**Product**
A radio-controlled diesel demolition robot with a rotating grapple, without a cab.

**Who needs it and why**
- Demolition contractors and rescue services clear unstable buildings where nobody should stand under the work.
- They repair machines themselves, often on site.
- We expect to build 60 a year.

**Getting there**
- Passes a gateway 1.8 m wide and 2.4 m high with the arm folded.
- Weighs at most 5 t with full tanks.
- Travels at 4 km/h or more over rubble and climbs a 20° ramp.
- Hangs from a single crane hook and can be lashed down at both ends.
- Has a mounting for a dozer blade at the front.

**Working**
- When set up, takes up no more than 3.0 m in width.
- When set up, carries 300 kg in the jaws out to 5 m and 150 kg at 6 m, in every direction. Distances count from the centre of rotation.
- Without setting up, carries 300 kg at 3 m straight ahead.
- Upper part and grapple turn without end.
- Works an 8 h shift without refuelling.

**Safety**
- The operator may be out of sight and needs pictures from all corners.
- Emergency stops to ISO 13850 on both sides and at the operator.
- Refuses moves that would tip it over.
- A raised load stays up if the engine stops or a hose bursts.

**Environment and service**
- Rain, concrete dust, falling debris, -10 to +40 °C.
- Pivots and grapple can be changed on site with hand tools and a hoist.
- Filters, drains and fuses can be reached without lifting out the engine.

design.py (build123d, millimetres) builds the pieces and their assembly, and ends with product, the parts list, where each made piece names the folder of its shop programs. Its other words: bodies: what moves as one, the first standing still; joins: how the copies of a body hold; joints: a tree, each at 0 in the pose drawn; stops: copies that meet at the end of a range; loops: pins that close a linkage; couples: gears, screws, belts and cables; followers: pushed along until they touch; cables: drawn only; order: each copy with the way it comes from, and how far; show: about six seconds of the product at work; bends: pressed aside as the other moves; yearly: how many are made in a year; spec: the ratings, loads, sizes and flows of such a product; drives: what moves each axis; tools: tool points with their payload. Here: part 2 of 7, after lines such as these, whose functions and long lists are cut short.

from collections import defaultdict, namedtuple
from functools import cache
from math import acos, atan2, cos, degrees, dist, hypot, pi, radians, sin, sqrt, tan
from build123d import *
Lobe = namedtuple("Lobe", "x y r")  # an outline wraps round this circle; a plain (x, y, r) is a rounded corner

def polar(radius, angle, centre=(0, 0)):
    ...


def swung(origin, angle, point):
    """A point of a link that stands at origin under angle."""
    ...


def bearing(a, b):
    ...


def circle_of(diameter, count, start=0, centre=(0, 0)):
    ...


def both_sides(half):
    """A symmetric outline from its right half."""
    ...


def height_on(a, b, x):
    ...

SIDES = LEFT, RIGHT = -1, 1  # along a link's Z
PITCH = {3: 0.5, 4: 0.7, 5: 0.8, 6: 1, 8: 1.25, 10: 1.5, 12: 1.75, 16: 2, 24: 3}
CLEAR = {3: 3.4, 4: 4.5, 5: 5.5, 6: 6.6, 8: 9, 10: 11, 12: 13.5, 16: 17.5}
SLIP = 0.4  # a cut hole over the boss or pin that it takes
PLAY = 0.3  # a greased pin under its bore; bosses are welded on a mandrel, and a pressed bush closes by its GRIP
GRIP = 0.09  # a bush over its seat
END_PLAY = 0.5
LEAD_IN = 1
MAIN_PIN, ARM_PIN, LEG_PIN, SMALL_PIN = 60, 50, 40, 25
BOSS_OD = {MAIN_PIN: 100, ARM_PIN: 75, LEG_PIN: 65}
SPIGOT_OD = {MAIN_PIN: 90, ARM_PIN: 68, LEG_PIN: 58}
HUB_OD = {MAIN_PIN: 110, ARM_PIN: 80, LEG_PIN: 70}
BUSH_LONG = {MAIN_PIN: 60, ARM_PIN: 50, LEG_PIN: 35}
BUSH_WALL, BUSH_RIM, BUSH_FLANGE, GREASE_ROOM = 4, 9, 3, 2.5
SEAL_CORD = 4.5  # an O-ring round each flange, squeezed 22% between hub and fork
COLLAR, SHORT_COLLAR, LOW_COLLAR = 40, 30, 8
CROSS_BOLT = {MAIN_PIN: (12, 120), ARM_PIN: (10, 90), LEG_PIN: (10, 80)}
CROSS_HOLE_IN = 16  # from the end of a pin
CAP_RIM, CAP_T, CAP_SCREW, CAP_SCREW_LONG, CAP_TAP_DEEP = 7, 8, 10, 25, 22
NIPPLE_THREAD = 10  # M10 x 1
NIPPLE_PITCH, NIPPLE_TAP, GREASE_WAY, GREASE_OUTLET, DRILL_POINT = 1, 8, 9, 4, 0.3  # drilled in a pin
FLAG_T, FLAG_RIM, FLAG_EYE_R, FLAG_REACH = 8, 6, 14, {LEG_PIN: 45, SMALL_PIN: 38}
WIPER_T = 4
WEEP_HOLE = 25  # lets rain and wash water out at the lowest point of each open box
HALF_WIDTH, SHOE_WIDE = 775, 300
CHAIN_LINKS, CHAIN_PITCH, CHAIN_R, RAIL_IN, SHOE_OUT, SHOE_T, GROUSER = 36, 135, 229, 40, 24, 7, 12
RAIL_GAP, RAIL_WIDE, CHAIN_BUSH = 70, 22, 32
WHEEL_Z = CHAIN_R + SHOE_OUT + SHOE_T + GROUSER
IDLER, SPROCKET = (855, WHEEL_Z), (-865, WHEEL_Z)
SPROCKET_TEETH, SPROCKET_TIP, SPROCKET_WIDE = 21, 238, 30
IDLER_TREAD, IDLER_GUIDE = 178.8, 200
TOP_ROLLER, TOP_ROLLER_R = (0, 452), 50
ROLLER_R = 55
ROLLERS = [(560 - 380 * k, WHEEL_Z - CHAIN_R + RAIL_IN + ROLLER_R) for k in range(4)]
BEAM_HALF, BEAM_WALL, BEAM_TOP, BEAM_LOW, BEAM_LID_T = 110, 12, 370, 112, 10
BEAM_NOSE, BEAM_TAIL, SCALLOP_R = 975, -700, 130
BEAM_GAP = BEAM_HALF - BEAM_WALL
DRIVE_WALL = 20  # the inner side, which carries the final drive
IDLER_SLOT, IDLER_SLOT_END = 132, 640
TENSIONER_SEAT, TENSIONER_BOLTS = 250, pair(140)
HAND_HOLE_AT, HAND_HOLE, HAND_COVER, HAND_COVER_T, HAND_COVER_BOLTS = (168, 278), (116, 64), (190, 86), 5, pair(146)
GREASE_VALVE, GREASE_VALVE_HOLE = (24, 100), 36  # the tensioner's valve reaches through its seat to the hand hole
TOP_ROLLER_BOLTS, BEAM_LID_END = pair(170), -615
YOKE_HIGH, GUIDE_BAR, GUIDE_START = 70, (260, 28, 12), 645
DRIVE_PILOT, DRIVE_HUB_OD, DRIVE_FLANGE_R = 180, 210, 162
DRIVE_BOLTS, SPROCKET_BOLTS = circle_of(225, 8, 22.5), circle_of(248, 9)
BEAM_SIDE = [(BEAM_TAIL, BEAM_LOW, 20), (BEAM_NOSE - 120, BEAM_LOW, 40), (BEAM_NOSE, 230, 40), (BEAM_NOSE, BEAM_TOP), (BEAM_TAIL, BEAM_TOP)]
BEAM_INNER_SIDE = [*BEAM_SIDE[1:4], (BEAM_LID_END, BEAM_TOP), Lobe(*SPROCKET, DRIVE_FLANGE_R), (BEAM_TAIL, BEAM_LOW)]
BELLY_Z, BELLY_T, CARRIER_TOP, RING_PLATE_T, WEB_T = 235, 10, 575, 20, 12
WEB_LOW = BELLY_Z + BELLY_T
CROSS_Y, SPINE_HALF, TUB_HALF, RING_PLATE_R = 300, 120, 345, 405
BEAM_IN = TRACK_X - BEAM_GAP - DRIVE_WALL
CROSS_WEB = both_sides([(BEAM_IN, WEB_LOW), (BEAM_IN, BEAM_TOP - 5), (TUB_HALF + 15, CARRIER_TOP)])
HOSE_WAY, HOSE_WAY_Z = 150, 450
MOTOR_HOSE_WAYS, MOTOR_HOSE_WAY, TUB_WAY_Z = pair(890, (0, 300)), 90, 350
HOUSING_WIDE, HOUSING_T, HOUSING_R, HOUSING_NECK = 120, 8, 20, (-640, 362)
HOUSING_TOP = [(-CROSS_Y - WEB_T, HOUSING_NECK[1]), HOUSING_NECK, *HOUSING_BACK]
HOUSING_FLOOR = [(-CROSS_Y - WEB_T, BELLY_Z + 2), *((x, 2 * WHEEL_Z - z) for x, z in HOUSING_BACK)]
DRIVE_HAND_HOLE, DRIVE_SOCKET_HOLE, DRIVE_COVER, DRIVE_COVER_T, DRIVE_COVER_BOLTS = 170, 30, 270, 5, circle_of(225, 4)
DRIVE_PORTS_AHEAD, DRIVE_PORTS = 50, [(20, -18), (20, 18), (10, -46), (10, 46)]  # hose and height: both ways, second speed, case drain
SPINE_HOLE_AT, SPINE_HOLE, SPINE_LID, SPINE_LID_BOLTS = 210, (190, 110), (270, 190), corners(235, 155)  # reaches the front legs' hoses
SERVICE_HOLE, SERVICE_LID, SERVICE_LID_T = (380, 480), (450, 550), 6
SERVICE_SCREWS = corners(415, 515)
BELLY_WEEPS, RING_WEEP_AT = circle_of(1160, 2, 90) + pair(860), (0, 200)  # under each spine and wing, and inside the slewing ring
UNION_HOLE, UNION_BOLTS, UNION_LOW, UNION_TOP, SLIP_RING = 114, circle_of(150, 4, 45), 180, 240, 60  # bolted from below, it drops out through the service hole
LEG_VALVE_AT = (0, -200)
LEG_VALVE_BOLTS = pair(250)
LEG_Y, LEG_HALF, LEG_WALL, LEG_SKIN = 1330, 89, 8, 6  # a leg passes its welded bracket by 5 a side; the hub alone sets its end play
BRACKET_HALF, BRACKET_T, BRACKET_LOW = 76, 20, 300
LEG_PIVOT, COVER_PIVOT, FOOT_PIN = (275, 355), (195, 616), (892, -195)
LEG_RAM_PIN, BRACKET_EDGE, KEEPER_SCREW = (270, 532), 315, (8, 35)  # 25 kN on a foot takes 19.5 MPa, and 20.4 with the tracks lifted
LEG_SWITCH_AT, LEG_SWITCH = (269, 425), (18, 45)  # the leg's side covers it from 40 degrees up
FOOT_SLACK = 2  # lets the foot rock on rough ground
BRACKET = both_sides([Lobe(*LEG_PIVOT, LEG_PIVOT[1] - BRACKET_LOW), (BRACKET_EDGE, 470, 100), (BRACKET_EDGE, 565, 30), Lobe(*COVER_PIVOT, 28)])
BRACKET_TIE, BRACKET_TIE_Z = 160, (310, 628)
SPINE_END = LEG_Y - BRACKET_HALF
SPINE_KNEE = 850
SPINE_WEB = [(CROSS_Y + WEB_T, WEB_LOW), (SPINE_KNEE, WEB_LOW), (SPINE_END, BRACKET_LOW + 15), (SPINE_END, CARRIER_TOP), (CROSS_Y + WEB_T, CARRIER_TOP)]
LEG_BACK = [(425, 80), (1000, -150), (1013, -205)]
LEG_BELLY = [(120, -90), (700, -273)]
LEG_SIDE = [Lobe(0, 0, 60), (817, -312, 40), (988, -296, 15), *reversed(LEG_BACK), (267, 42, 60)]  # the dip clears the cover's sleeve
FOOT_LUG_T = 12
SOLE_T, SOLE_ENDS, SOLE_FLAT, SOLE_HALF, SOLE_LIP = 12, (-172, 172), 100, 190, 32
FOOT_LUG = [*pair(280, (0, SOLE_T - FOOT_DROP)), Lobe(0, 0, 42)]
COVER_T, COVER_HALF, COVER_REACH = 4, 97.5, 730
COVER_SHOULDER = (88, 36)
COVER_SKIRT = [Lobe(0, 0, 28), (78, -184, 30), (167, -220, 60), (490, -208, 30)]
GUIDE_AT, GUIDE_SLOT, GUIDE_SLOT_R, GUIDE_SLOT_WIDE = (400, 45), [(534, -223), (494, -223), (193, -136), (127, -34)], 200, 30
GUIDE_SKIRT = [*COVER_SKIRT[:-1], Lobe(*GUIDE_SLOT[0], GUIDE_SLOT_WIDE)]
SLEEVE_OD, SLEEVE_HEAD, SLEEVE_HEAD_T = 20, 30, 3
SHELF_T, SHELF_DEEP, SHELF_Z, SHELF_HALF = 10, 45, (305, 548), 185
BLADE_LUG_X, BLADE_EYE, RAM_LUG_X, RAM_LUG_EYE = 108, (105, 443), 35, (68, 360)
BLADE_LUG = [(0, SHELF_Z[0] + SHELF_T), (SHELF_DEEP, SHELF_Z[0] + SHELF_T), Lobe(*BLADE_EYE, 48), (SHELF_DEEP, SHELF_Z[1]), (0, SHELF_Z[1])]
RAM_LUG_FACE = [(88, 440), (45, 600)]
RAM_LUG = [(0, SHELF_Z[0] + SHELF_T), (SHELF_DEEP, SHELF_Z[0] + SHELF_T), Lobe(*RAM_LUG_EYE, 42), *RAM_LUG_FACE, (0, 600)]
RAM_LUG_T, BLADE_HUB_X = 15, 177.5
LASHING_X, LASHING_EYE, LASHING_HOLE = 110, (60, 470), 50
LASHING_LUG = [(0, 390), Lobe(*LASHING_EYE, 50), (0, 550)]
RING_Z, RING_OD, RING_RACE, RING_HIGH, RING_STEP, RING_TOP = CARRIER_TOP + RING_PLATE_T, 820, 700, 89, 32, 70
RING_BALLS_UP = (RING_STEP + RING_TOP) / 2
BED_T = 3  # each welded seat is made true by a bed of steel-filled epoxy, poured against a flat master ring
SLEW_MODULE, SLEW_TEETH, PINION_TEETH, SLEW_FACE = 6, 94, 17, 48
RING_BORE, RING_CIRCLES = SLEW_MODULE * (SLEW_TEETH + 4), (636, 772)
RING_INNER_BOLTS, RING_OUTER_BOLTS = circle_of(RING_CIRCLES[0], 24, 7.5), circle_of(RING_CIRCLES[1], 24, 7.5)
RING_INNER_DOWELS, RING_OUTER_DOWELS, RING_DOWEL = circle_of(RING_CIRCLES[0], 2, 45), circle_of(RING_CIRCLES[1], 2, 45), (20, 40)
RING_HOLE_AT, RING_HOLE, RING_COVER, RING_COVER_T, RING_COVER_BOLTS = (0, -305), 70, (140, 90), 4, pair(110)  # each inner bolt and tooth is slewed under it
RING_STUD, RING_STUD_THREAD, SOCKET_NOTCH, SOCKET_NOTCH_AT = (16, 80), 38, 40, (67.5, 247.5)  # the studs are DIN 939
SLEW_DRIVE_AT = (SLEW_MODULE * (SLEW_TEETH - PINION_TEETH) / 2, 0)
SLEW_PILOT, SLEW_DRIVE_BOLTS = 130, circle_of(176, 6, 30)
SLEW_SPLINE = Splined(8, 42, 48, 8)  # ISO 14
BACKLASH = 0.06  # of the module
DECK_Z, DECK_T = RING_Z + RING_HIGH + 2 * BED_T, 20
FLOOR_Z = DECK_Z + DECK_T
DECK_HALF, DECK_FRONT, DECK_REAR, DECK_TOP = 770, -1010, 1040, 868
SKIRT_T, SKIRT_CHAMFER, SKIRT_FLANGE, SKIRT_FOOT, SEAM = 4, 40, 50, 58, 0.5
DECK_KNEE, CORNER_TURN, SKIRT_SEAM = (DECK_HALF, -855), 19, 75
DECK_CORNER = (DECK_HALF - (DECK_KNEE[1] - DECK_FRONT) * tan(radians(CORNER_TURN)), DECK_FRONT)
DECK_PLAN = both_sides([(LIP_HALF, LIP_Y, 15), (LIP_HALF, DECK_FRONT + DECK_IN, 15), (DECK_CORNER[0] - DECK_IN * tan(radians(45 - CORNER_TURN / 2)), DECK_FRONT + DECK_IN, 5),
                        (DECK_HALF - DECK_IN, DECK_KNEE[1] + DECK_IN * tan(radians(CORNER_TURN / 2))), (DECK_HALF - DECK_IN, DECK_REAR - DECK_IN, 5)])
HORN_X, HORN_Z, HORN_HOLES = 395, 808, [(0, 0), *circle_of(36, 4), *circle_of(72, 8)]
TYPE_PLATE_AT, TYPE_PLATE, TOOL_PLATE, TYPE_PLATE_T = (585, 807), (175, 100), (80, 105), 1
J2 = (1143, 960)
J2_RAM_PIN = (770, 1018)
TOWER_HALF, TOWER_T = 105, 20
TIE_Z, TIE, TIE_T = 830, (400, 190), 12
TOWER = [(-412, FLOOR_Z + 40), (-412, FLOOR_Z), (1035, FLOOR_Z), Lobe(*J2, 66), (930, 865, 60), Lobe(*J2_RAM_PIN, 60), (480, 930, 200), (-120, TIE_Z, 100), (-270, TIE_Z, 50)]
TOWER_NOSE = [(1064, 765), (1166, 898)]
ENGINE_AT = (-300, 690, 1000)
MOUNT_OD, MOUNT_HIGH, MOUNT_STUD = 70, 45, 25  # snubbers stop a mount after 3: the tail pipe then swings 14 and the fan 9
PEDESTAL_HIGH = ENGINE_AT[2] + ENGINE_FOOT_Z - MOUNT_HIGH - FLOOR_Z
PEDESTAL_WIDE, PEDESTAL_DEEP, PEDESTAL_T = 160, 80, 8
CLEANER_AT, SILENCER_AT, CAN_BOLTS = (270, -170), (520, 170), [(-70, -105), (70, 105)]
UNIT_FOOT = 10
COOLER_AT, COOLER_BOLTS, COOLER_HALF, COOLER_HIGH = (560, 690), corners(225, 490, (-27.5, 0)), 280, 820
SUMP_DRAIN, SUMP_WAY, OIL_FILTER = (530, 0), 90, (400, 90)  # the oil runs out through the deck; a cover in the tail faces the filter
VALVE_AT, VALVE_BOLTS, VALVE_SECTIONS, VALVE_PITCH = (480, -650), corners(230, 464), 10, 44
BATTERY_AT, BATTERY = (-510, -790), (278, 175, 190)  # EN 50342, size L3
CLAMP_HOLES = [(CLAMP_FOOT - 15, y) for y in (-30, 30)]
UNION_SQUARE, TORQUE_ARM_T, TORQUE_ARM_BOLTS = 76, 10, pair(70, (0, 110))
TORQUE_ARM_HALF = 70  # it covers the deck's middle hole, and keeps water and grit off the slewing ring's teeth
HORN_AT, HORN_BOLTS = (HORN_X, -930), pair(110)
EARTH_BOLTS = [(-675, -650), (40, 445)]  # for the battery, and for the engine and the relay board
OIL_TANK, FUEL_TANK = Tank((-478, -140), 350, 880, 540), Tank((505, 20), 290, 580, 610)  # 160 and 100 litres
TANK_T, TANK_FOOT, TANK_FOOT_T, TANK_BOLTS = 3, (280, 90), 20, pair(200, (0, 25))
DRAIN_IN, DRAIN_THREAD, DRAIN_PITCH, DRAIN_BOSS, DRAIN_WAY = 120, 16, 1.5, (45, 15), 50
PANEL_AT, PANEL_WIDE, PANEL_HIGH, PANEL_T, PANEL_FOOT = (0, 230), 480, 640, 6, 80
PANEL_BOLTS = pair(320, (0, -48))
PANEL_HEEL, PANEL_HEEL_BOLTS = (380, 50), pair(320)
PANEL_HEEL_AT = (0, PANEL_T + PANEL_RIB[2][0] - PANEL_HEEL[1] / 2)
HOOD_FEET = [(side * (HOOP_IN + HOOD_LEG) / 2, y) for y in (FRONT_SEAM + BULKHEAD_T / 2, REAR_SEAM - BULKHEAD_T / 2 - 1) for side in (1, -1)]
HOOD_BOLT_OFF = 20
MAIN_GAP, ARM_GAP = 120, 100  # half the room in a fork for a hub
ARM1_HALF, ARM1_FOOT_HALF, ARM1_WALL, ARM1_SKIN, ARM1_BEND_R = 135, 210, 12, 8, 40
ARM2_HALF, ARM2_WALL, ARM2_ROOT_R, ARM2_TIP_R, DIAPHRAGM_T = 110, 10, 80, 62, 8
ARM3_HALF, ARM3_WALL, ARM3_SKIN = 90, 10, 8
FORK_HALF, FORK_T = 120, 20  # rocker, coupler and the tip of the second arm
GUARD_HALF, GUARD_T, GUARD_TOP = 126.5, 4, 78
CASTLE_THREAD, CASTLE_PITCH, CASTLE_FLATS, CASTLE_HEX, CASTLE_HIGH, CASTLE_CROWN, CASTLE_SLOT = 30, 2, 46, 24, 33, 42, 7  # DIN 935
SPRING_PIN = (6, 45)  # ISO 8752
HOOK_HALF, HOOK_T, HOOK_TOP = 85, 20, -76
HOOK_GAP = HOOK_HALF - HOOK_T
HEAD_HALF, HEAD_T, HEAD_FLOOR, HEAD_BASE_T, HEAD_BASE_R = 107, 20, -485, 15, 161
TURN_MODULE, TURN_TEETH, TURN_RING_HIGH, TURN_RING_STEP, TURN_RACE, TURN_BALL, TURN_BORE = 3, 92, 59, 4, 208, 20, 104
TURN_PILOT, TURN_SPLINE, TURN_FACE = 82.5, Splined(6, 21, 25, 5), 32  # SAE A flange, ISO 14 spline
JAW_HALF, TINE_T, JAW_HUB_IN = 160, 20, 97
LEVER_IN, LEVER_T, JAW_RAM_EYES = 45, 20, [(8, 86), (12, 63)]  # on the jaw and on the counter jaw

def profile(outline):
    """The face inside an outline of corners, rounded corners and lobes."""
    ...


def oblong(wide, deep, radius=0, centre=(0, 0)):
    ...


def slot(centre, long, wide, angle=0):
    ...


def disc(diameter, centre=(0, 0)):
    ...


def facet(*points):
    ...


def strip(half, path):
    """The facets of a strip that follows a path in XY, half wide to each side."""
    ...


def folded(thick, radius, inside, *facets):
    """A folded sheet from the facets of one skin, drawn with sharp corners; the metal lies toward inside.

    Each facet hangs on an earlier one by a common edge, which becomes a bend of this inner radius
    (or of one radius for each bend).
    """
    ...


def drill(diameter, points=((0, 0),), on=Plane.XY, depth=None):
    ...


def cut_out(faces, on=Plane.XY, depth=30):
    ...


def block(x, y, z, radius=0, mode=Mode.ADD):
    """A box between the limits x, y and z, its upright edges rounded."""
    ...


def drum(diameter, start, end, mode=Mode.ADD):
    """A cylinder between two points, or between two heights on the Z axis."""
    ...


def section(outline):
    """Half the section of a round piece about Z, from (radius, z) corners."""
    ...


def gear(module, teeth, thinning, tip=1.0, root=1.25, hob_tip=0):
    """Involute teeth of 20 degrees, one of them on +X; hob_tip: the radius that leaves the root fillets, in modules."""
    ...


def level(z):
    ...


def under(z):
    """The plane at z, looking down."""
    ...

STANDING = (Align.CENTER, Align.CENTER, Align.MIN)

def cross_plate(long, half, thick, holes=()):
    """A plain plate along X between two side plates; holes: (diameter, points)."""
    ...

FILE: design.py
# ================================================================ pivots
def boss(pin, spigot, collar=COLLAR):
    """Welded through a plate, on which its collar stands at z = 0; an outer collar takes the pin's cross bolt."""
    bore, outer, inner = pin / 2, BOSS_OD[pin] / 2, SPIGOT_OD[pin] / 2
    with BuildPart() as part:
        revolve(section([(bore, LEAD_IN - spigot), (bore + LEAD_IN, -spigot), (inner - LEAD_IN, -spigot), (inner, LEAD_IN - spigot), (inner, 0), (outer, 0),
                         (outer, collar - 2), (outer - 2, collar), (bore + LEAD_IN, collar), (bore, collar - LEAD_IN)]), Axis.Z)
        if collar in (COLLAR, SHORT_COLLAR):
            drill(CLEAR[CROSS_BOLT[pin][0]], [(0, collar - CROSS_HOLE_IN)], Plane.YZ)
    return part.part


def hub(pin, long):
    """A welded tube that takes a bush from each end, greased from +X."""
    seat, outer, end = pin / 2 + BUSH_WALL, HUB_OD[pin] / 2, long / 2
    floor = end - BUSH_LONG[pin] - 3
    half = [(outer, end - LEAD_IN), (outer - LEAD_IN, end), (seat + LEAD_IN, end), (seat, end - LEAD_IN)]
    if floor > 0:
        half += [(seat, floor), (pin / 2 + GREASE_ROOM, floor)]
    with BuildPart() as part:
        revolve(section(half + [(r, -z) for r, z in reversed(half)]), Axis.Z)
        if floor > 0:
            drum(NIPPLE_THREAD, (0, 0, 0), (outer + 1, 0, 0), Mode.SUBTRACT)
    return part.part


def bush(pin):
    """Flanged: the flange is the pivot's thrust washer."""
    bore, outer, rim, long = pin / 2, pin / 2 + BUSH_WALL + GRIP / 2, pin / 2 + BUSH_RIM, BUSH_LONG[pin]
    with BuildPart() as part:
        revolve(section([(bore, LEAD_IN - long), (bore + LEAD_IN, -long), (outer - LEAD_IN, -long), (outer, LEAD_IN - long), (outer, 0), (rim, 0),
                         (rim, BUSH_FLANGE), (bore + LEAD_IN, BUSH_FLANGE), (bore, BUSH_FLANGE - LEAD_IN)]), Axis.Z)
    return part.part


def pivot_seal(pin):
    with BuildPart() as part:
        Torus(pin / 2 + BUSH_RIM + SEAL_CORD / 2, SEAL_CORD / 2)
    return part.part


def seal_name(pin):
    return f"O-ring {pin + 2 * BUSH_RIM}x{SEAL_CORD} NBR 70"


def plain_pin(size, half, cross_hole=True):
    radius = (size - PLAY) / 2
    with BuildPart() as part:
        Cylinder(radius, 2 * half)
        chamfer(part.edges().filter_by(GeomType.CIRCLE), 2 * LEAD_IN)
        if cross_hole:
            drill(CLEAR[CROSS_BOLT[size][0]], [(0, CROSS_HOLE_IN - half)], Plane.YZ)
    return part.part


def tap_end(top):
    """The blind hole for a cap's screw, from a 60 degree centre to the drill's point."""
    core = (CAP_SCREW - PITCH[CAP_SCREW]) / 2
    floor = top - CAP_TAP_DEEP - 4 * PITCH[CAP_SCREW]
    return [(CAP_SCREW / 2 + 0.5, top), (CAP_SCREW / 2, top - 0.5 / tan(radians(30))), (CAP_SCREW / 2, top - CAP_TAP_DEEP), (core, top - CAP_TAP_DEEP), (core, floor), (0, floor - core * tan(radians(20)))]


def headed_pin(size, half, capped=True):
    """Its head lies under z = 0; a cap is screwed to its tip."""
    radius, head, tip = (size - PLAY) / 2, size / 2 + CAP_RIM, 2 * half + END_PLAY * capped
    with BuildPart() as part:
        revolve(section([(0, -CAP_T), (head - LEAD_IN, -CAP_T), (head, LEAD_IN - CAP_T), (head, 0), (radius, 0), (radius, tip - LEAD_IN), (radius - LEAD_IN, tip),
                         *(tap_end(tip) if capped else [(0, tip)])]), Axis.Z)
    return part.part


def grease_way(end, outlet):
    """From a nipple's thread in a pin's end face to an outlet on its shank, at this depth."""
    drill(NIPPLE_THREAD, on=end, depth=NIPPLE_TAP)
    drill(GREASE_WAY, on=end, depth=outlet + GREASE_OUTLET)
    add(Solid.make_cone(GREASE_WAY / 2, 0, DRILL_POINT * GREASE_WAY, (-end).offset(outlet + GREASE_OUTLET)), mode=Mode.SUBTRACT)
    drum(GREASE_OUTLET, *(tuple(end.from_local_coords((x, 0, -outlet))) for x in (0, LEG_PIN)), Mode.SUBTRACT)


def pin_flag(size):
    """Welded on a pin's end and bolted to its fork, so that the pin turns in its bushes only."""
    with BuildPart() as part:
        extrude(profile([Lobe(0, 0, size / 2 + FLAG_RIM), Lobe(FLAG_REACH[size], 0, FLAG_EYE_R)]), FLAG_T)
        drill(size)
        drill(CLEAR[10], [(FLAG_REACH[size], 0)])
    return part.part


def pin_cap(size):
    with BuildPart() as part:
        Cylinder(size / 2 + CAP_RIM, CAP_T, align=STANDING)
        chamfer(part.edges().sort_by(Axis.Z)[-1], LEAD_IN)
        drill(CLEAR[CAP_SCREW])
    return part.part


def splines(size, play=0):
    """The section of a straight-sided spline, centred on its minor diameter."""
    ribs = [Rot(0, 0, 360 * k / size.count) * oblong(size.major, size.wide - play) for k in range(size.count // 2)]
    return ((disc(size.minor - play) + ribs) & disc(size.major - 6 * play)).faces()[0]


def pinion(module, face, spline):
    with BuildPart() as part:
        extrude(gear(module, PINION_TEETH, BACKLASH * module, hob_tip=0.2), face)
        extrude(splines(spline), face, dir=(0, 0, 1), mode=Mode.SUBTRACT)
    return part.part


def make_main_hub():
    return hub(MAIN_PIN, 2 * (MAIN_GAP - BUSH_FLANGE - END_PLAY))


def make_arm_hub():
    return hub(ARM_PIN, 2 * (ARM_GAP - BUSH_FLANGE - END_PLAY))


def make_leg_hub():
    return hub(LEG_PIN, 2 * (LEG_HALF - LEG_WALL - BUSH_FLANGE - END_PLAY))


def make_jaw_hub():
    """A bush in its outer end, greased through the pin, and a wiper in its inner end."""
    return hub(LEG_PIN, JAW_HALF - TINE_T - BUSH_FLANGE - END_PLAY - JAW_HUB_IN)


def make_jaw_wiper():
    with BuildPart() as part:
        drum(LEG_PIN + 2 * BUSH_WALL + GRIP, 0, WIPER_T)
        drill(LEG_PIN - PLAY)
    return part.part


def make_main_bush():
    return bush(MAIN_PIN)


def make_arm_bush():
    return bush(ARM_PIN)


def make_leg_bush():
    return bush(LEG_PIN)


def make_main_seal():
    return pivot_seal(MAIN_PIN)


def make_arm_seal():
    return pivot_seal(ARM_PIN)


def make_leg_seal():
    return pivot_seal(LEG_PIN)


def make_fork_boss():
    return boss(MAIN_PIN, ARM1_FOOT_HALF - MAIN_GAP)


def make_elbow_boss():
    return boss(MAIN_PIN, ARM1_HALF - MAIN_GAP)


def make_arm_1_boss():
    return boss(ARM_PIN, ARM1_HALF - MAIN_GAP)


def make_heel_boss():
    return boss(ARM_PIN, ARM3_WALL, SHORT_COLLAR)


def make_lug_boss():
    return boss(ARM_PIN, FORK_T)


def make_rocker_ring():
    return boss(ARM_PIN, FORK_T, SHORT_COLLAR)


def make_head_boss():
    return boss(LEG_PIN, HEAD_T, SHORT_COLLAR)


def make_leg_ring():
    return boss(LEG_PIN, LEG_WALL, LOW_COLLAR)


def make_leg_boss():
    return boss(LEG_PIN, LEG_WALL, SHORT_COLLAR)


def make_fork_pin():
    return plain_pin(MAIN_PIN, ARM1_FOOT_HALF + COLLAR)


def make_elbow_pin():
    return plain_pin(MAIN_PIN, ARM1_HALF + COLLAR)


def make_long_pin():
    return plain_pin(ARM_PIN, ARM1_HALF + COLLAR)


def make_lug_pin():
    return plain_pin(ARM_PIN, TOWER_HALF + COLLAR)


def make_heel_pin():
    return plain_pin(ARM_PIN, ARM3_HALF + SHORT_COLLAR)


def make_wrist_pin():
    return plain_pin(ARM_PIN, FORK_HALF + COLLAR)


def make_tool_pin():
    return plain_pin(LEG_PIN, HEAD_HALF + SHORT_COLLAR)


def make_latch_eye_pin():
    return plain_pin(SMALL_PIN, HOOK_GAP - PLAY, cross_hole=False)


LEG_PIN_HALF, LEG_PIN_WAYS = LEG_HALF + (LOW_COLLAR + SHORT_COLLAR) / 2, [(under(-CAP_T), 64)]


def make_leg_pin():
    with BuildPart() as part:
        add(headed_pin(LEG_PIN, LEG_PIN_HALF, capped=False))
        drill(CLEAR[CROSS_BOLT[LEG_PIN][0]], [(0, 2 * LEG_PIN_HALF - CROSS_HOLE_IN)], Plane.YZ)
        grease_way(*LEG_PIN_WAYS[0])
    return part.part


def make_leg_ram_pin():
    """Flush with the bracket, which the raised leg sweeps over; a keeper screw reaches into its cross hole."""
    with BuildPart() as part:
        add(plain_pin(LEG_PIN, BRACKET_HALF, cross_hole=False))
        drill(CLEAR[KEEPER_SCREW[0]], [(0, BRACKET_T / 2 - BRACKET_HALF)], Plane.YZ)
    return part.part


GUARD_PIN_BOLT = ARM_GAP - SHORT_COLLAR + CROSS_HOLE_IN  # from the middle, in the rocker's inner collar
GUARD_PIN_SHANK = 2 * GUARD_HALF + END_PLAY
SPRING_PIN_AT = GUARD_PIN_SHANK + CAP_T + CASTLE_HEX + SPRING_PIN[0] / 2 + END_PLAY


def make_guard_pin():
    radius, stud, head, tip = (ARM_PIN - PLAY) / 2, CASTLE_THREAD / 2, ARM_PIN / 2 + CAP_RIM, GUARD_PIN_SHANK + CAP_T + CASTLE_HIGH + 3
    with BuildPart() as part:
        revolve(section([(0, -CAP_T), (head - LEAD_IN, -CAP_T), (head, LEAD_IN - CAP_T), (head, 0), (radius, 0), (radius, GUARD_PIN_SHANK - LEAD_IN), (radius - LEAD_IN, GUARD_PIN_SHANK),
                         (stud, GUARD_PIN_SHANK), (stud, tip - CASTLE_PITCH), (stud - CASTLE_PITCH, tip), (0, tip)]), Axis.Z)
        drill(CLEAR[CROSS_BOLT[ARM_PIN][0]], [(0, GUARD_HALF + GUARD_PIN_BOLT)], Plane.YZ)
        drill(SPRING_PIN[0], [(0, SPRING_PIN_AT)], Plane.YZ)
    return part.part


def make_castle_nut():
    with BuildPart() as part:
        with BuildSketch():
            RegularPolygon(CASTLE_FLATS / 2, 6, major_radius=False, rotation=30)
        extrude(amount=CASTLE_HEX)
        drum(CASTLE_CROWN, 0, CASTLE_HIGH)
        drill(CASTLE_THREAD)
        with Locations(level(CASTLE_HEX)), PolarLocations(0, 3, angular_range=180):
            Box(CASTLE_FLATS, CASTLE_SLOT, CASTLE_HIGH, align=STANDING, mode=Mode.SUBTRACT)
    return part.part


def make_spring_pin():
    size, long = SPRING_PIN
    with BuildPart() as part:
        Cylinder(size / 2, long)
        drill(0.6 * size)
    return part.part


def make_link_pin():
    return plain_pin(ARM_PIN, FORK_HALF + SHORT_COLLAR)


LATCH_PIN_HALF = FORK_HALF + SHORT_COLLAR / 2


def make_latch_pin():
    return plain_pin(LEG_PIN, LATCH_PIN_HALF)


def make_latch_collar():
    # on the coupler's right ear, for the latch pin's cross bolt
    with BuildPart() as part:
        drum(BOSS_OD[LEG_PIN], 0, SHORT_COLLAR)
        drill(LEG_PIN)
        chamfer(part.edges().filter_by(GeomType.CIRCLE).group_by(Axis.Z)[-1], LEAD_IN)
        drill(CLEAR[CROSS_BOLT[LEG_PIN][0]], [(0, SHORT_COLLAR - CROSS_HOLE_IN)], Plane.YZ)
    return part.part


def make_latch_ram_pin():
    return headed_pin(SMALL_PIN, HOOK_HALF)


JAW_PIN_HALF, JAW_BUSH_AT = JAW_HALF + FLAG_T / 2, JAW_HALF - TINE_T - BUSH_FLANGE - END_PLAY - BUSH_LONG[LEG_PIN] / 2
JAW_PIN_WAYS = [(level(JAW_PIN_HALF), JAW_HALF + FLAG_T - JAW_BUSH_AT), (under(-JAW_PIN_HALF), JAW_HALF - JAW_BUSH_AT)]


def make_jaw_pin():
    with BuildPart() as part:
        add(plain_pin(LEG_PIN, JAW_PIN_HALF, cross_hole=False))
        for way in JAW_PIN_WAYS:
            grease_way(*way)
    return part.part


def make_jaw_ram_pin():
    return plain_pin(SMALL_PIN, LEVER_IN + LEVER_T + FLAG_T / 2, cross_hole=False)


def make_pin_flag():
    return pin_flag(LEG_PIN)


def make_small_flag():
    return pin_flag(SMALL_PIN)


def make_large_cap():
    with BuildPart() as part:
        add(pin_cap(ARM_PIN))
        drill(CASTLE_THREAD + 1)
    return part.part


def make_pin_cap():
    return pin_cap(LEG_PIN)


def make_small_cap():
    return pin_cap(SMALL_PIN)


def make_slew_pinion():
    return pinion(SLEW_MODULE, SLEW_FACE, SLEW_SPLINE)


def make_rotator_pinion():
    return pinion(TURN_MODULE, TURN_FACE, TURN_SPLINE)


# ================================================================ carrier
def make_belly_plate():
    with BuildPart() as part:
        extrude(oblong(2 * BEAM_IN, 2 * (CROSS_Y + WEB_T)) + oblong(2 * SPINE_HALF, 2 * SPINE_KNEE), BELLY_T)
        cut_out([oblong(*SERVICE_HOLE, 40)])
        drill(10, SERVICE_SCREWS)
        drill(WEEP_HOLE, BELLY_WEEPS)
    return part.part


def make_service_lid():
    with BuildPart() as part:
        extrude(oblong(*SERVICE_LID, 20), SERVICE_LID_T)
        drill(CLEAR[10], SERVICE_SCREWS)
        drill(WEEP_HOLE)
    return part.part


def make_cross_web():
    with BuildPart() as part:
        extrude(profile(CROSS_WEB), WEB_T)
        drill(HOSE_WAY, [(0, HOSE_WAY_Z + 15)])
        drill(MOTOR_HOSE_WAY, MOTOR_HOSE_WAYS)
    return part.part


def make_tub_side():
    return cross_plate(CARRIER_TOP - WEB_LOW, CROSS_Y, WEB_T, [(HOSE_WAY, [(TUB_WAY_Z - WEB_LOW, 0)])])


WING = [(BEAM_IN - 5, BEAM_TOP + 2), (TUB_HALF + 20, CARRIER_TOP - 7)]


def make_wing_plate():
    return cross_plate(dist(*WING), CROSS_Y, DIAPHRAGM_T)


def make_spine_web():
    with BuildPart() as part:
        extrude(profile(SPINE_WEB), WEB_T)
    return part.part


def make_spine_floor():
    return cross_plate(dist(*SPINE_WEB[1:3]) - 1, SPINE_HALF - WEB_T, BELLY_T)


def make_front_spine_floor():
    with BuildPart() as part:
        add(make_spine_floor())
        cut_out([oblong(*SPINE_HOLE, 30, (SPINE_HOLE_AT, 0))])
        drill(10, [swung((SPINE_HOLE_AT, 0), 0, p) for p in SPINE_LID_BOLTS])
    return part.part


def make_spine_lid():
    with BuildPart() as part:
        extrude(oblong(*SPINE_LID, 15), SERVICE_LID_T)
        drill(CLEAR[10], SPINE_LID_BOLTS)
    return part.part


def make_ring_plate():
    with BuildPart() as part:
        extrude(disc(2 * RING_PLATE_R) + oblong(2 * SPINE_HALF + WEB_T, 2 * SPINE_END), RING_PLATE_T)
        cut_out([slot(polar(RING_CIRCLES[1] / 2 + SOCKET_NOTCH / 2, angle), 2 * SOCKET_NOTCH, SOCKET_NOTCH, angle) for angle in SOCKET_NOTCH_AT])
        drill(UNION_HOLE)
        drill(16, RING_INNER_BOLTS)
        drill(RING_DOWEL[0], RING_INNER_DOWELS)
        drill(WEEP_HOLE, [RING_WEEP_AT])
        drill(10, UNION_BOLTS + [swung(LEG_VALVE_AT, 0, p) for p in LEG_VALVE_BOLTS])
    return part.part


def beam_side(outline, thick):
    with BuildPart() as part:
        extrude(profile(outline), thick)
        drill(2 * SCALLOP_R, [((a[0] + b[0]) / 2, BEAM_LOW - 70) for a, b in zip(ROLLERS, ROLLERS[1:])])
        drill(CLEAR[16], ROLLERS)
    return part.part


def make_beam_outer_side():
    with BuildPart() as part:
        add(beam_side(BEAM_SIDE, BEAM_WALL))
        cut_out([slot(HAND_HOLE_AT, *HAND_HOLE)])
        drill(10, [swung(HAND_HOLE_AT, 0, p) for p in HAND_COVER_BOLTS])
    return part.part


def make_tensioner_cover():
    with BuildPart() as part:
        extrude(slot((0, 0), *HAND_COVER), HAND_COVER_T)
        drill(CLEAR[10], HAND_COVER_BOLTS)
    return part.part


def make_beam_inner_side():
    with BuildPart() as part:
        add(beam_side(BEAM_INNER_SIDE, DRIVE_WALL))
        drill(DRIVE_PILOT + SLIP, [SPROCKET])
        drill(CLEAR[12], [swung(SPROCKET, 0, p) for p in DRIVE_BOLTS])
    return part.part


def housing_skin(path):
    with BuildPart() as part:
        add(folded(HOUSING_T, HOUSING_R, (*SPROCKET, 0), *strip(HOUSING_WIDE / 2, path[::-1])))
    return part.part


def make_housing_top():
    return housing_skin(HOUSING_TOP)


def make_housing_floor():
    with BuildPart() as part:
        add(housing_skin(HOUSING_FLOOR))
        drill(WEEP_HOLE, [(SPROCKET[0], 0)], Plane.XZ)
    return part.part


def make_housing_wall():
    """Hand hole and socket holes reach the final drive's ports and bolts."""
    bends = [(*p, HOUSING_R + HOUSING_T) for p in (*HOUSING_TOP[1:-1], *reversed(HOUSING_FLOOR[1:-1]))]
    with BuildPart() as part:
        extrude(profile([HOUSING_TOP[0], *bends, HOUSING_FLOOR[0]]), HOUSING_T)
        drill(DRIVE_HAND_HOLE, [SPROCKET])
        drill(DRIVE_SOCKET_HOLE, [swung(SPROCKET, 0, p) for p in DRIVE_BOLTS])
        drill(10, [swung(SPROCKET, 0, p) for p in DRIVE_COVER_BOLTS])
    return part.part


def make_drive_cover():
    with BuildPart() as part:
        drum(DRIVE_COVER, 0, DRIVE_COVER_T)
        drill(CLEAR[10], DRIVE_COVER_BOLTS)
    return part.part


def make_beam_lid():
    with BuildPart() as part:
        block((BEAM_LID_END, BEAM_NOSE), (-BEAM_HALF, BEAM_HALF), (0, BEAM_LID_T))
        cut_out([oblong(2 * (BEAM_NOSE - IDLER_SLOT_END), IDLER_SLOT, 15, (BEAM_NOSE, 0))])
        drill(10, TOP_ROLLER_BOLTS)
    return part.part


SEAT_DOWN = 65  # of the tensioner's seat, under the idler's axis


def make_tensioner_seat():
    axis = BEAM_TOP - WHEEL_Z
    return cross_plate(axis + SEAT_DOWN, BEAM_GAP, WEB_T, [(CLEAR[12], [(axis, x) for x, _ in TENSIONER_BOLTS]), (GREASE_VALVE_HOLE, [(axis, 0)])])


def make_idler_guide():
    return cross_plate(GUIDE_BAR[0], GUIDE_BAR[1] / 2, GUIDE_BAR[2])


def chain_pins():
    """One pitch apart on the line round sprocket, top roller and idler; the tensioner sets the idler where the chain closes."""
    path = profile([Lobe(*IDLER, CHAIN_R), Lobe(*TOP_ROLLER, TOP_ROLLER_R + RAIL_IN + 3), Lobe(*SPROCKET, CHAIN_R)]).outer_wire()
    along = [0]
    while len(along) < CHAIN_LINKS:
        step = 1 / CHAIN_LINKS
        for _ in range(3):
            step *= CHAIN_PITCH / (path @ (along[-1] + step) - path @ along[-1]).length
        along.append(along[-1] + step)
    return [tuple(path @ t)[:2] for t in along]


def make_track_chain():
    pins = chain_pins()
    if sum(a[0] * b[1] - a[1] * b[0] for a, b in zip(pins, pins[1:] + pins[:1])) > 0:
        pins.reverse()
    links = [Pos((a[0] + b[0]) / 2, (a[1] + b[1]) / 2) * Rot(0, 0, bearing(a, b)) for a, b in zip(pins, pins[1:] + pins[:1])]
    back, tip = SHOE_OUT + SHOE_T, SHOE_OUT + SHOE_T + GROUSER
    shoe = profile(both_sides([(63, SHOE_OUT - 1), (63, back), (56, back), (53, tip), (45, tip), (42, back), (7, back), (4, tip)]))
    plate = profile(both_sides([(60, -RAIL_IN), (75, -22), (75, 10), (48, SHOE_OUT)])) - oblong(44, 26, centre=(0, -4))
    with BuildPart() as part:
        with BuildSketch(level(RAIL_GAP / 2)) as rail:
            add([place * plate for place in links])
        extrude(rail.sketch, RAIL_WIDE)
        extrude(Pos(0, 0, -RAIL_GAP - RAIL_WIDE) * rail.sketch, RAIL_WIDE)
        extrude([place * shoe for place in links], SHOE_WIDE / 2, both=True)
        extrude([disc(CHAIN_BUSH, p) for p in pins], RAIL_GAP / 2 + RAIL_WIDE + 4, both=True)
    return part.part


def sprocket_gaps():
    """A tooth gap for each bush that lies on the sprocket, and the rest evenly between."""
    held = sorted(a for p in chain_pins() if 90 < (a := bearing(SPROCKET, p) % 360) < 270 and dist(SPROCKET, p) < CHAIN_R + 1)
    return circle_of(2 * CHAIN_R, SPROCKET_TEETH, held[len(held) // 2])


def make_sprocket():
    with BuildPart() as part:
        Cylinder(SPROCKET_TIP, SPROCKET_WIDE)
        drill(CHAIN_BUSH + 9, [polar(CHAIN_R + 4.4, bearing((0, 0), p)) for p in sprocket_gaps()])
        drill(DRIVE_HUB_OD + 0.1)
        drill(CLEAR[12], SPROCKET_BOLTS)
    return part.part


DRIVE_FACE, HUB_FLANGE = -BEAM_GAP, (-SPROCKET_WIDE / 2 - 20, -SPROCKET_WIDE / 2)


def make_travel_motor():
    with BuildPart() as part:
        drum(256, DRIVE_FACE, DRIVE_FACE + 20)
        drum(DRIVE_PILOT, DRIVE_FACE - 20, DRIVE_FACE)
        block((-DRIVE_PORTS_AHEAD, DRIVE_PORTS_AHEAD), (-65, 65), (DRIVE_FACE - 68, DRIVE_FACE - 20), 8)  # ports and counterbalance valve
        drum(150, DRIVE_FACE, 60)  # spindle, with the motor inside
        drum(170, 20, 40)
        drill(12, DRIVE_BOLTS)
    return part.part


def make_travel_hub():
    with BuildPart() as part:
        revolve(section([(75.05, DRIVE_FACE + 20.5), (100, DRIVE_FACE + 20.5), (100, HUB_FLANGE[0]), (140, HUB_FLANGE[0]), (140, HUB_FLANGE[1]), (DRIVE_HUB_OD / 2, HUB_FLANGE[1]),
                         (DRIVE_HUB_OD / 2, 130, 8), (0, 130), (0, 61), (75.05, 61), (75.05, 40.1), (86, 40.1), (86, 19.9), (75.05, 19.9)]), Axis.Z)
        drill(12, SPROCKET_BOLTS)
    return part.part


YOKE_BACK = TENSIONER_SEAT + WEB_T - IDLER[0]


def make_idler_yoke():
    high, wide = (-YOKE_HIGH / 2, YOKE_HIGH / 2), BEAM_GAP - 1
    with BuildPart() as part:
        block((-270, 55), high, (-wide, wide))
        block((-215, 60), (-50, 50), (-62.5, 62.5), mode=Mode.SUBTRACT)
        drum(50, -wide, wide)
        drum(110, (YOKE_BACK + 80, 0, 0), (-270, 0, 0))  # recoil spring
        drum(65, (YOKE_BACK + 20, 0, 0), (YOKE_BACK + 80, 0, 0))  # grease ram
        drum(GREASE_VALVE[0], (YOKE_BACK - GREASE_VALVE[1], 0, 0), (YOKE_BACK, 0, 0))
        drum(6.5, (YOKE_BACK - GREASE_VALVE[1] + 15, 0, -16), (YOKE_BACK - GREASE_VALVE[1] + 15, 0, 16))  # a nipple to each side
        block((YOKE_BACK, YOKE_BACK + 20), high, (-90, 90))
        drill(12, [(0, x) for x, _ in TENSIONER_BOLTS], Plane.YZ.offset(YOKE_BACK), 20)
    return part.part


def make_idler_wheel():
    half = [(25.05, 62), (55, 62), (60, 15), (150, 15), (155, 57), (IDLER_TREAD, 57), (IDLER_TREAD, 30), (IDLER_GUIDE, 26)]
    with BuildPart() as part:
        revolve(section(half + [(r, -z) for r, z in reversed(half)]), Axis.Z)
    return part.part


ROLLER_HALF, ROLLER_SHAFT, ROLLER_END = 78, 50, BEAM_GAP - END_PLAY  # the bolts draw the beam's open sides onto the shaft


def make_roller_shaft():
    half = [(0, ROLLER_END - 30), (8, ROLLER_END - 30), (8, ROLLER_END), (30, ROLLER_END), (30, ROLLER_HALF + 0.1), (ROLLER_SHAFT / 2, ROLLER_HALF + 0.1)]
    with BuildPart() as part:
        revolve(section(half + [(r, -z) for r, z in reversed(half)]), Axis.Z)
    return part.part

def make_bottom_roller():
    half = [(ROLLER_SHAFT / 2 + 0.05, ROLLER_HALF), (32, ROLLER_HALF), (ROLLER_R + 10, 76), (ROLLER_R + 10, 66), (ROLLER_R - 0.05, 63), (ROLLER_R - 0.05, 30), (42, 24)]
    with BuildPart() as part:
        revolve(section(half + [(r, -z) for r, z in reversed(half)]), Axis.Z)
    return part.part


TOP_ROLLER_UP, TOP_ROLLER_IN, TOP_ROLLER_AXLE = TOP_ROLLER[1] - BEAM_TOP - BEAM_LID_T, 28, 30


def make_top_roller_stand():
    ends = [(0, side * (TOP_ROLLER_IN - 0.1), TOP_ROLLER_UP) for side in SIDES]
    with BuildPart() as part:
        block((-105, 105), (-25, 25), (0, 15), 10)
        block((-25, 25), (-20, 20), (0, TOP_ROLLER_UP))
        drum(56, *ends)
        drum(TOP_ROLLER_AXLE + 0.1, *ends, Mode.SUBTRACT)
        drill(CLEAR[10], TOP_ROLLER_BOLTS)
    return part.part


def make_top_roller():
    with BuildPart() as part:
        drum(TOP_ROLLER_AXLE, -TOP_ROLLER_IN, TOP_ROLLER_IN)
        for side in SIDES:
            drum(2 * TOP_ROLLER_R, side * TOP_ROLLER_IN, side * ROLLER_HALF)
    return part.part


# ================================================================ outriggers
def leg_bracket():
    with BuildPart() as part:
        extrude(profile(BRACKET), BRACKET_T)
        drill(HUB_OD[LEG_PIN] + SLIP, both_sides([LEG_PIVOT]))
        drill(LEG_PIN, both_sides([LEG_RAM_PIN]))
        drill(12, both_sides([COVER_PIVOT]))
    return part.part


KEEPER_SEATS = [Plane((side * BRACKET_EDGE, LEG_RAM_PIN[1], BRACKET_T / 2), z_dir=(side, 0, 0)) for side in SIDES]
KEEPER_DEEP = BRACKET_EDGE - LEG_RAM_PIN[0] - LEG_PIN / 2 + 1


def make_outer_bracket():
    with BuildPart() as part:
        add(leg_bracket())
        for seat in KEEPER_SEATS:
            drill(KEEPER_SCREW[0], on=seat, depth=KEEPER_DEEP)
    return part.part


def make_inner_bracket():
    with BuildPart() as part:
        add(leg_bracket())
        drill(HOSE_WAY, [(0, HOSE_WAY_Z)])
        drill(LEG_SWITCH[0], both_sides([LEG_SWITCH_AT]))
    return part.part


SWITCH_IN = BRACKET_T - 1  # its face lies just inside the bracket's


def make_leg_switch():
    size, long = LEG_SWITCH
    with BuildPart() as part:
        drum(size, -SWITCH_IN, long - SWITCH_IN)
        with BuildSketch():
            RegularPolygon(12, 6, major_radius=False)
        extrude(amount=4)  # lock nut
    return part.part


def make_lashing_lug():
    with BuildPart() as part:
        extrude(profile(LASHING_LUG), BRACKET_T)
        drill(LASHING_HOLE, [LASHING_EYE])
    return part.part


def make_bracket_tie():
    return cross_plate(BRACKET_TIE, BRACKET_HALF - BRACKET_T, WEB_T)


SHELF_IN = RAM_LUG_X + RAM_LUG_T


def make_bracket_sill():
    return cross_plate(SHELF_DEEP, SHELF_HALF + 15, SHELF_T)


def make_bracket_shelf():
    return cross_plate(SHELF_DEEP, (SHELF_HALF - SHELF_IN) / 2, SHELF_T)


def make_blade_lug():
    with BuildPart() as part:
        extrude(profile(BLADE_LUG), BRACKET_T)
        drill(HUB_OD[LEG_PIN] + SLIP, [BLADE_EYE])
    return part.part


def make_ram_lug():
    with BuildPart() as part:
        extrude(profile(RAM_LUG), RAM_LUG_T)
        drill(SPIGOT_OD[LEG_PIN] + SLIP, [RAM_LUG_EYE])
    return part.part


def make_ram_lug_face():
    return cross_plate(dist(*RAM_LUG_FACE), RAM_LUG_X, DIAPHRAGM_T)


def make_leg_side():
    with BuildPart() as part:
        extrude(profile(LEG_SIDE), LEG_WALL)
        drill(SPIGOT_OD[LEG_PIN] + SLIP, [(0, 0), FOOT_PIN])
    return part.part


def make_leg_guide_side():
    with BuildPart() as part:
        add(make_leg_side())
        drill(12, [GUIDE_AT])
    return part.part


def make_leg_back():
    with BuildPart() as part:
        add(folded(LEG_SKIN, 1.5 * LEG_SKIN, (0, 0, 0), *strip(LEG_HALF - LEG_WALL, LEG_BACK)))
    return part.part


def make_leg_belly():
    return cross_plate(dist(*LEG_BELLY), LEG_HALF - LEG_WALL, LEG_WALL)


def make_sole():
    heel, toe = SOLE_ENDS
    with BuildPart() as part:
        lips = [Plane((0, side * SOLE_FLAT, 0), (side, 0, 0), (0, -side * SOLE_LIP, SOLE_HALF - SOLE_FLAT))
                * profile([(side * heel, 0), (side * toe, 0), *[(side * x, hypot(SOLE_LIP, SOLE_HALF - SOLE_FLAT), 20) for x in (toe, heel)]]) for side in (-1, 1)]
        add(folded(SOLE_T, 2 * SOLE_T, (0, 0, 1), oblong(toe - heel, 2 * SOLE_FLAT, centre=((heel + toe) / 2, 0)), *lips))
    return part.part


def make_foot_lug():
    with BuildPart() as part:
        extrude(profile(FOOT_LUG), FOOT_LUG_T)
        drill(LEG_PIN + FOOT_SLACK)
    return part.part


def cover_tip():
    """The upper edge of the cover's tip, from its pivot; the lower edge lies on the leg's back."""
    x = COVER_REACH - LEG_PIVOT[0]
    rest = (COVER_REACH - COVER_PIVOT[0], height_on(*LEG_BACK[:2], x) + LEG_PIVOT[1] - COVER_PIVOT[1])
    return polar(COVER_T, bearing(COVER_SHOULDER, rest) + degrees(acos(COVER_T / dist(COVER_SHOULDER, rest))), rest)


COVER_BACK = [cover_tip(), COVER_SHOULDER]


def make_cover_back():
    return cross_plate(dist(*COVER_BACK), COVER_HALF - COVER_T, COVER_T)


def make_cover_cheek():
    with BuildPart() as part:
        extrude(profile([*COVER_SKIRT, *COVER_BACK]), COVER_T)
        drill(SLEEVE_OD + SLIP)
    return part.part


def make_cover_guide_cheek():
    with BuildPart() as part:
        extrude(profile([*GUIDE_SKIRT, *COVER_BACK]), COVER_T)
        drill(SLEEVE_OD + SLIP)
        with BuildSketch():
            with BuildLine():
                FilletPolyline(*GUIDE_SLOT, radius=GUIDE_SLOT_R)
                offset(amount=GUIDE_SLOT_WIDE / 2)
            make_face()
        extrude(amount=COVER_T, dir=(0, 0, 1), mode=Mode.SUBTRACT)
    return part.part


SLEEVE_LONG = COVER_HALF + END_PLAY - BRACKET_HALF


def make_cover_sleeve():
    with BuildPart() as part:
        drum(SLEEVE_OD, -SLEEVE_LONG, 0)
        drum(SLEEVE_HEAD, 0, SLEEVE_HEAD_T)
        drill(CLEAR[12])
    return part.part


def make_outrigger_valve():
    with BuildPart() as part:
        block((-140, 140), (-35, 35), (0, UNIT_FOOT), 8)
        block((-100, 100), (-35, 35), (0, 80), 3)
        for x in (-75, -25, 25, 75):
            drum(38, (x, 0, 80), (x, 0, 135))
        drill(CLEAR[10], LEG_VALVE_BOLTS)
    return part.part


# ================================================================ slew
def race(radius, height, ball, play=0):
    add(Pos(0, 0, height) * Solid.make_torus(radius, ball / 2 + play), mode=Mode.SUBTRACT if play else Mode.ADD)


DOWEL_DEEP = RING_DOWEL[1] - DECK_T - BED_T + 2
RING_NIPPLE = Plane((-RING_OD / 2 + END_PLAY, 0, RING_BALLS_UP), z_dir=(-1, 0, 0))


def make_slew_ring_inner():
    with BuildPart() as part:
        drum(RING_RACE - 0.1, 0, RING_TOP)
        race(RING_RACE / 2, RING_BALLS_UP, 25)
        drum(RING_BORE, 0, RING_TOP - SLEW_FACE, Mode.SUBTRACT)
        extrude(gear(SLEW_MODULE, SLEW_TEETH, -BACKLASH * SLEW_MODULE, tip=1.25, root=0.85), RING_HIGH, mode=Mode.SUBTRACT)
        drill(CLEAR[16], RING_INNER_BOLTS)
        drill(RING_DOWEL[0], RING_INNER_DOWELS, depth=DOWEL_DEEP)
    return part.part


def make_slew_ring_outer():
    with BuildPart() as part:
        drum(RING_OD, RING_STEP, RING_HIGH)
        drill(RING_RACE)
        race(RING_RACE / 2, RING_BALLS_UP, 25, 0.05)
        drill(CLEAR[16], RING_OUTER_BOLTS)
        drill(RING_DOWEL[0], RING_OUTER_DOWELS, level(RING_HIGH), DOWEL_DEEP)
        drill(20, on=RING_NIPPLE.offset(LEAD_IN), depth=LEAD_IN)
        drill(NIPPLE_THREAD, on=RING_NIPPLE, depth=NIPPLE_TAP + 2)
    return part.part


def ring_bed(outer, inner, bolts, dowels):
    with BuildPart() as part:
        drum(outer, 0, BED_T)
        drill(inner)
        drill(CLEAR[16], bolts)
        drill(RING_DOWEL[0], dowels)
    return part.part


def make_lower_ring_bed():
    return ring_bed(RING_RACE - 1, RING_BORE, RING_INNER_BOLTS, RING_INNER_DOWELS)


def make_upper_ring_bed():
    return ring_bed(RING_OD, RING_RACE, RING_OUTER_BOLTS, RING_OUTER_DOWELS)


def make_ring_cover():
    with BuildPart() as part:
        extrude(slot((0, 0), *RING_COVER), RING_COVER_T)
        drill(CLEAR[10], RING_COVER_BOLTS)
    return part.part


SLEW_SHAFT_END = RING_Z + BED_T + RING_TOP - SLEW_FACE - FLOOR_Z


def splined_shaft(spline, face, end, journal, inside):
    """A drive's output: splines at its lower end, a shoulder, and a collar inside the case."""
    with BuildPart() as part:
        extrude(Pos(0, 0, end + 0.2) * splines(spline, 0.06), face, dir=(0, 0, 1))
        drum(journal, end + face, inside)
        drum(journal + 10, inside - 10, inside)
        drill(CAP_SCREW, on=level(end), depth=CAP_TAP_DEEP)
    return part.part


def shaft_room(journal, low, inside):
    drum(journal + 0.06, low, inside, Mode.SUBTRACT)
    drum(journal + 11, inside - 10.1, inside + 0.1, Mode.SUBTRACT)


def make_slew_drive():
    with BuildPart() as part:
        drum(205, 0, 15)
        drum(SLEW_PILOT, -DECK_T, 0)
        drum(145, 0, 150)  # planetary stage
        drum(130, 150, 215)  # disc brake
        drum(105, 215, 360)  # orbital motor
        block((-85, 0), (-30, 30), (270, 345), 4)  # crossover relief valves
        drill(CLEAR[12], SLEW_DRIVE_BOLTS)
        shaft_room(55, -DECK_T, 70)
    return part.part


def make_slew_shaft():
    return splined_shaft(SLEW_SPLINE, SLEW_FACE, SLEW_SHAFT_END, 55, 70)


def make_union_body():
    with BuildPart() as part:
        drum(180, -RING_PLATE_T - UNIT_FOOT, -RING_PLATE_T)
        drum(UNION_HOLE - 2, -UNION_LOW, 30)
        drill(CLEAR[10], UNION_BOLTS)
        drum(70.06, -160, 30, Mode.SUBTRACT)
        drum(81, -160.1, -149.9, Mode.SUBTRACT)
    return part.part


def make_union_spindle():
    half = (-UNION_SQUARE / 2, UNION_SQUARE / 2)
    with BuildPart() as part:
        drum(70, -160, 60)
        drum(80, -160, -150)
        block(half, half, (50, UNION_TOP), 6)
        drum(60, UNION_TOP, UNION_TOP + SLIP_RING)
    return part.part


def make_torque_arm():
    with BuildPart() as part:
        block((-TORQUE_ARM_HALF, TORQUE_ARM_HALF), (-TORQUE_ARM_HALF, 135), (0, TORQUE_ARM_T), 10)
        cut_out([oblong(UNION_SQUARE + 0.5, UNION_SQUARE + 4, 5)])
        drill(CLEAR[10], TORQUE_ARM_BOLTS)
    return part.part


# ================================================================ deck
def tank_feet(tank):
    """Where the two feet lie, and how each is turned."""
    return [((tank.at[0], tank.at[1] + end * tank.long / 2), 90 - 90 * end) for end in (1, -1)]


def tank_drain(tank):
    return 0, DRAIN_IN - tank.long / 2


BATTERY_CLAMPS = [(polar(BATTERY[k % 2] / 2, 90 * k, BATTERY_AT), 90 * k) for k in range(4)]
CLAMP_BOLTS = [swung(at, angle, p) for at, angle in BATTERY_CLAMPS for p in CLAMP_HOLES]
TANK_HOLES = [swung(at, angle, p) for tank in (OIL_TANK, FUEL_TANK) for at, angle in tank_feet(tank) for p in TANK_BOLTS]
HOOD_BOLTS = [(x, y + HOOD_BOLT_OFF) for x, y in HOOD_FEET]


def make_deck_plate():
    units = [(COOLER_AT, COOLER_BOLTS), (VALVE_AT, VALVE_BOLTS), (HORN_AT, HORN_BOLTS), (RING_HOLE_AT, RING_COVER_BOLTS)]
    with BuildPart() as part:
        extrude(profile(DECK_PLAN), DECK_T)
        drill(UNION_HOLE)
        drill(SLEW_PILOT + SLIP, [SLEW_DRIVE_AT])
        drill(RING_STUD[0], RING_OUTER_BOLTS)
        drill(RING_DOWEL[0], RING_OUTER_DOWELS)
        drill(RING_HOLE, [RING_HOLE_AT])
        drill(DRAIN_WAY, [swung(tank.at, 0, tank_drain(tank)) for tank in (OIL_TANK, FUEL_TANK)])
        drill(SUMP_WAY, [swung(ENGINE_AT, 0, SUMP_DRAIN)])
        drill(CLEAR[10], HOOD_BOLTS)
        drill(12, [swung(SLEW_DRIVE_AT, 0, p) for p in SLEW_DRIVE_BOLTS] + TANK_HOLES)
        drill(10, [swung(at, 0, p) for at, points in units for p in points] + TORQUE_ARM_BOLTS + CLAMP_BOLTS + EARTH_BOLTS)
    return part.part


def skirt(long, turns):
    """A length of the deck's edge along +X, its face on y = 0, mitred for the turn at each end."""
    knee, high = SKIRT_CHAMFER, DECK_TOP - FLOOR_Z
    first, last = (tan(radians(turn / 2)) for turn in turns)

    def edge(y, z, inset):
        return [(first * (y + inset), y, z), (long - last * (y + inset), y, z)]

    band = lambda a, b: facet(*a, *reversed(b))
    with BuildPart() as part:
        add(folded(SKIRT_T, SKIRT_T, (0, 1, 0), band(edge(0, knee, SKIRT_T), edge(0, high, SKIRT_T)), band(edge(0, knee, SKIRT_T), edge(knee, 0, SKIRT_T)),
                   band(edge(0, high, SEAM), edge(SKIRT_FLANGE, high, SEAM)), band(edge(knee, 0, SKIRT_T), edge(SKIRT_FOOT, 0, SKIRT_T))))
    return part.part


def make_rear_skirt_left():
    return skirt(DECK_REAR - SKIRT_SEAM, (0, 90))


def make_rear_skirt_right():
    return mirror(make_rear_skirt_left(), Plane.YZ)


def make_side_skirt_right():
    return skirt(SKIRT_SEAM - DECK_KNEE[1], (0, CORNER_TURN))


def make_side_skirt_left():
    return mirror(make_side_skirt_right(), Plane.YZ)


def make_corner_skirt_left():
    return skirt(dist(DECK_CORNER, DECK_KNEE), (90 - CORNER_TURN, CORNER_TURN))


def make_corner_skirt_right():
    return mirror(make_corner_skirt_left(), Plane.YZ)


def front_skirt():
    return skirt(DECK_CORNER[0] - TOWER_HALF, (0, 90 - CORNER_TURN))


def make_front_skirt_left():
    with BuildPart() as part:
        add(front_skirt())
        drill(6.6, [swung((HORN_X - TOWER_HALF, HORN_Z - FLOOR_Z), 0, p) for p in HORN_HOLES], Plane.XZ, 2 * SKIRT_T)
    return part.part


def make_front_skirt_right():
    return mirror(front_skirt(), Plane.YZ)


def make_tail_skirt_right():
    return skirt(DECK_HALF, (0, 90))


def make_tail_skirt_left():
    return mirror(make_tail_skirt_right(), Plane.YZ)


def make_tower_plate():
    with BuildPart() as part:
        extrude(profile(TOWER), TOWER_T)
        drill(HUB_OD[MAIN_PIN] + SLIP, [J2])
        drill(SPIGOT_OD[ARM_PIN] + SLIP, [J2_RAM_PIN])
    return part.part


def type_plate(size):
    with BuildPart() as part:
        extrude(oblong(*size, 3), TYPE_PLATE_T)
    return part.part


def make_deck_tie():
    with BuildPart() as part:
        extrude(oblong(*TIE, 10, (0, TIE[1] / 2 - PANEL_FOOT - 4)), TIE_T)
        drill(10, PANEL_BOLTS + [swung(PANEL_HEEL_AT, 0, p) for p in PANEL_HEEL_BOLTS])
    return part.part


def make_tower_nose():
    return cross_plate(dist(*TOWER_NOSE), TOWER_HALF - TOWER_T, WEB_T)


def make_engine_pedestal():
    half = PEDESTAL_WIDE / 2
    with BuildPart() as part:
        top = oblong(PEDESTAL_WIDE, PEDESTAL_DEEP)
        legs = [Plane.YZ.offset(side * half) * oblong(PEDESTAL_DEEP, PEDESTAL_HIGH, centre=(0, -PEDESTAL_HIGH / 2)) for side in (-1, 1)]
        add(folded(PEDESTAL_T, 1.5 * PEDESTAL_T, (0, 0, -1), top, *legs))
        drill(CLEAR[12])
    return part.part


def make_engine_mount():
    """A steel bell over the rubber catches the base's rim in every direction."""
    bell = MOUNT_OD / 2
    with BuildPart() as part:
        revolve(section([(0, 0), (bell - 8, 0), (bell - 8, 12), (bell, 12), (bell, MOUNT_HIGH, 8), (0, MOUNT_HIGH)]), Axis.Z)
        drum(12, -MOUNT_STUD, 0)
        drill(12, on=level(MOUNT_HIGH), depth=22)
    return part.part


CAN_HOLES = [swung(at, 0, p) for at in (CLEANER_AT, SILENCER_AT) for p in CAN_BOLTS]
BELL_FACE = Plane((0, 0, 0), (0, 1, 0), (-1, 0, 0))
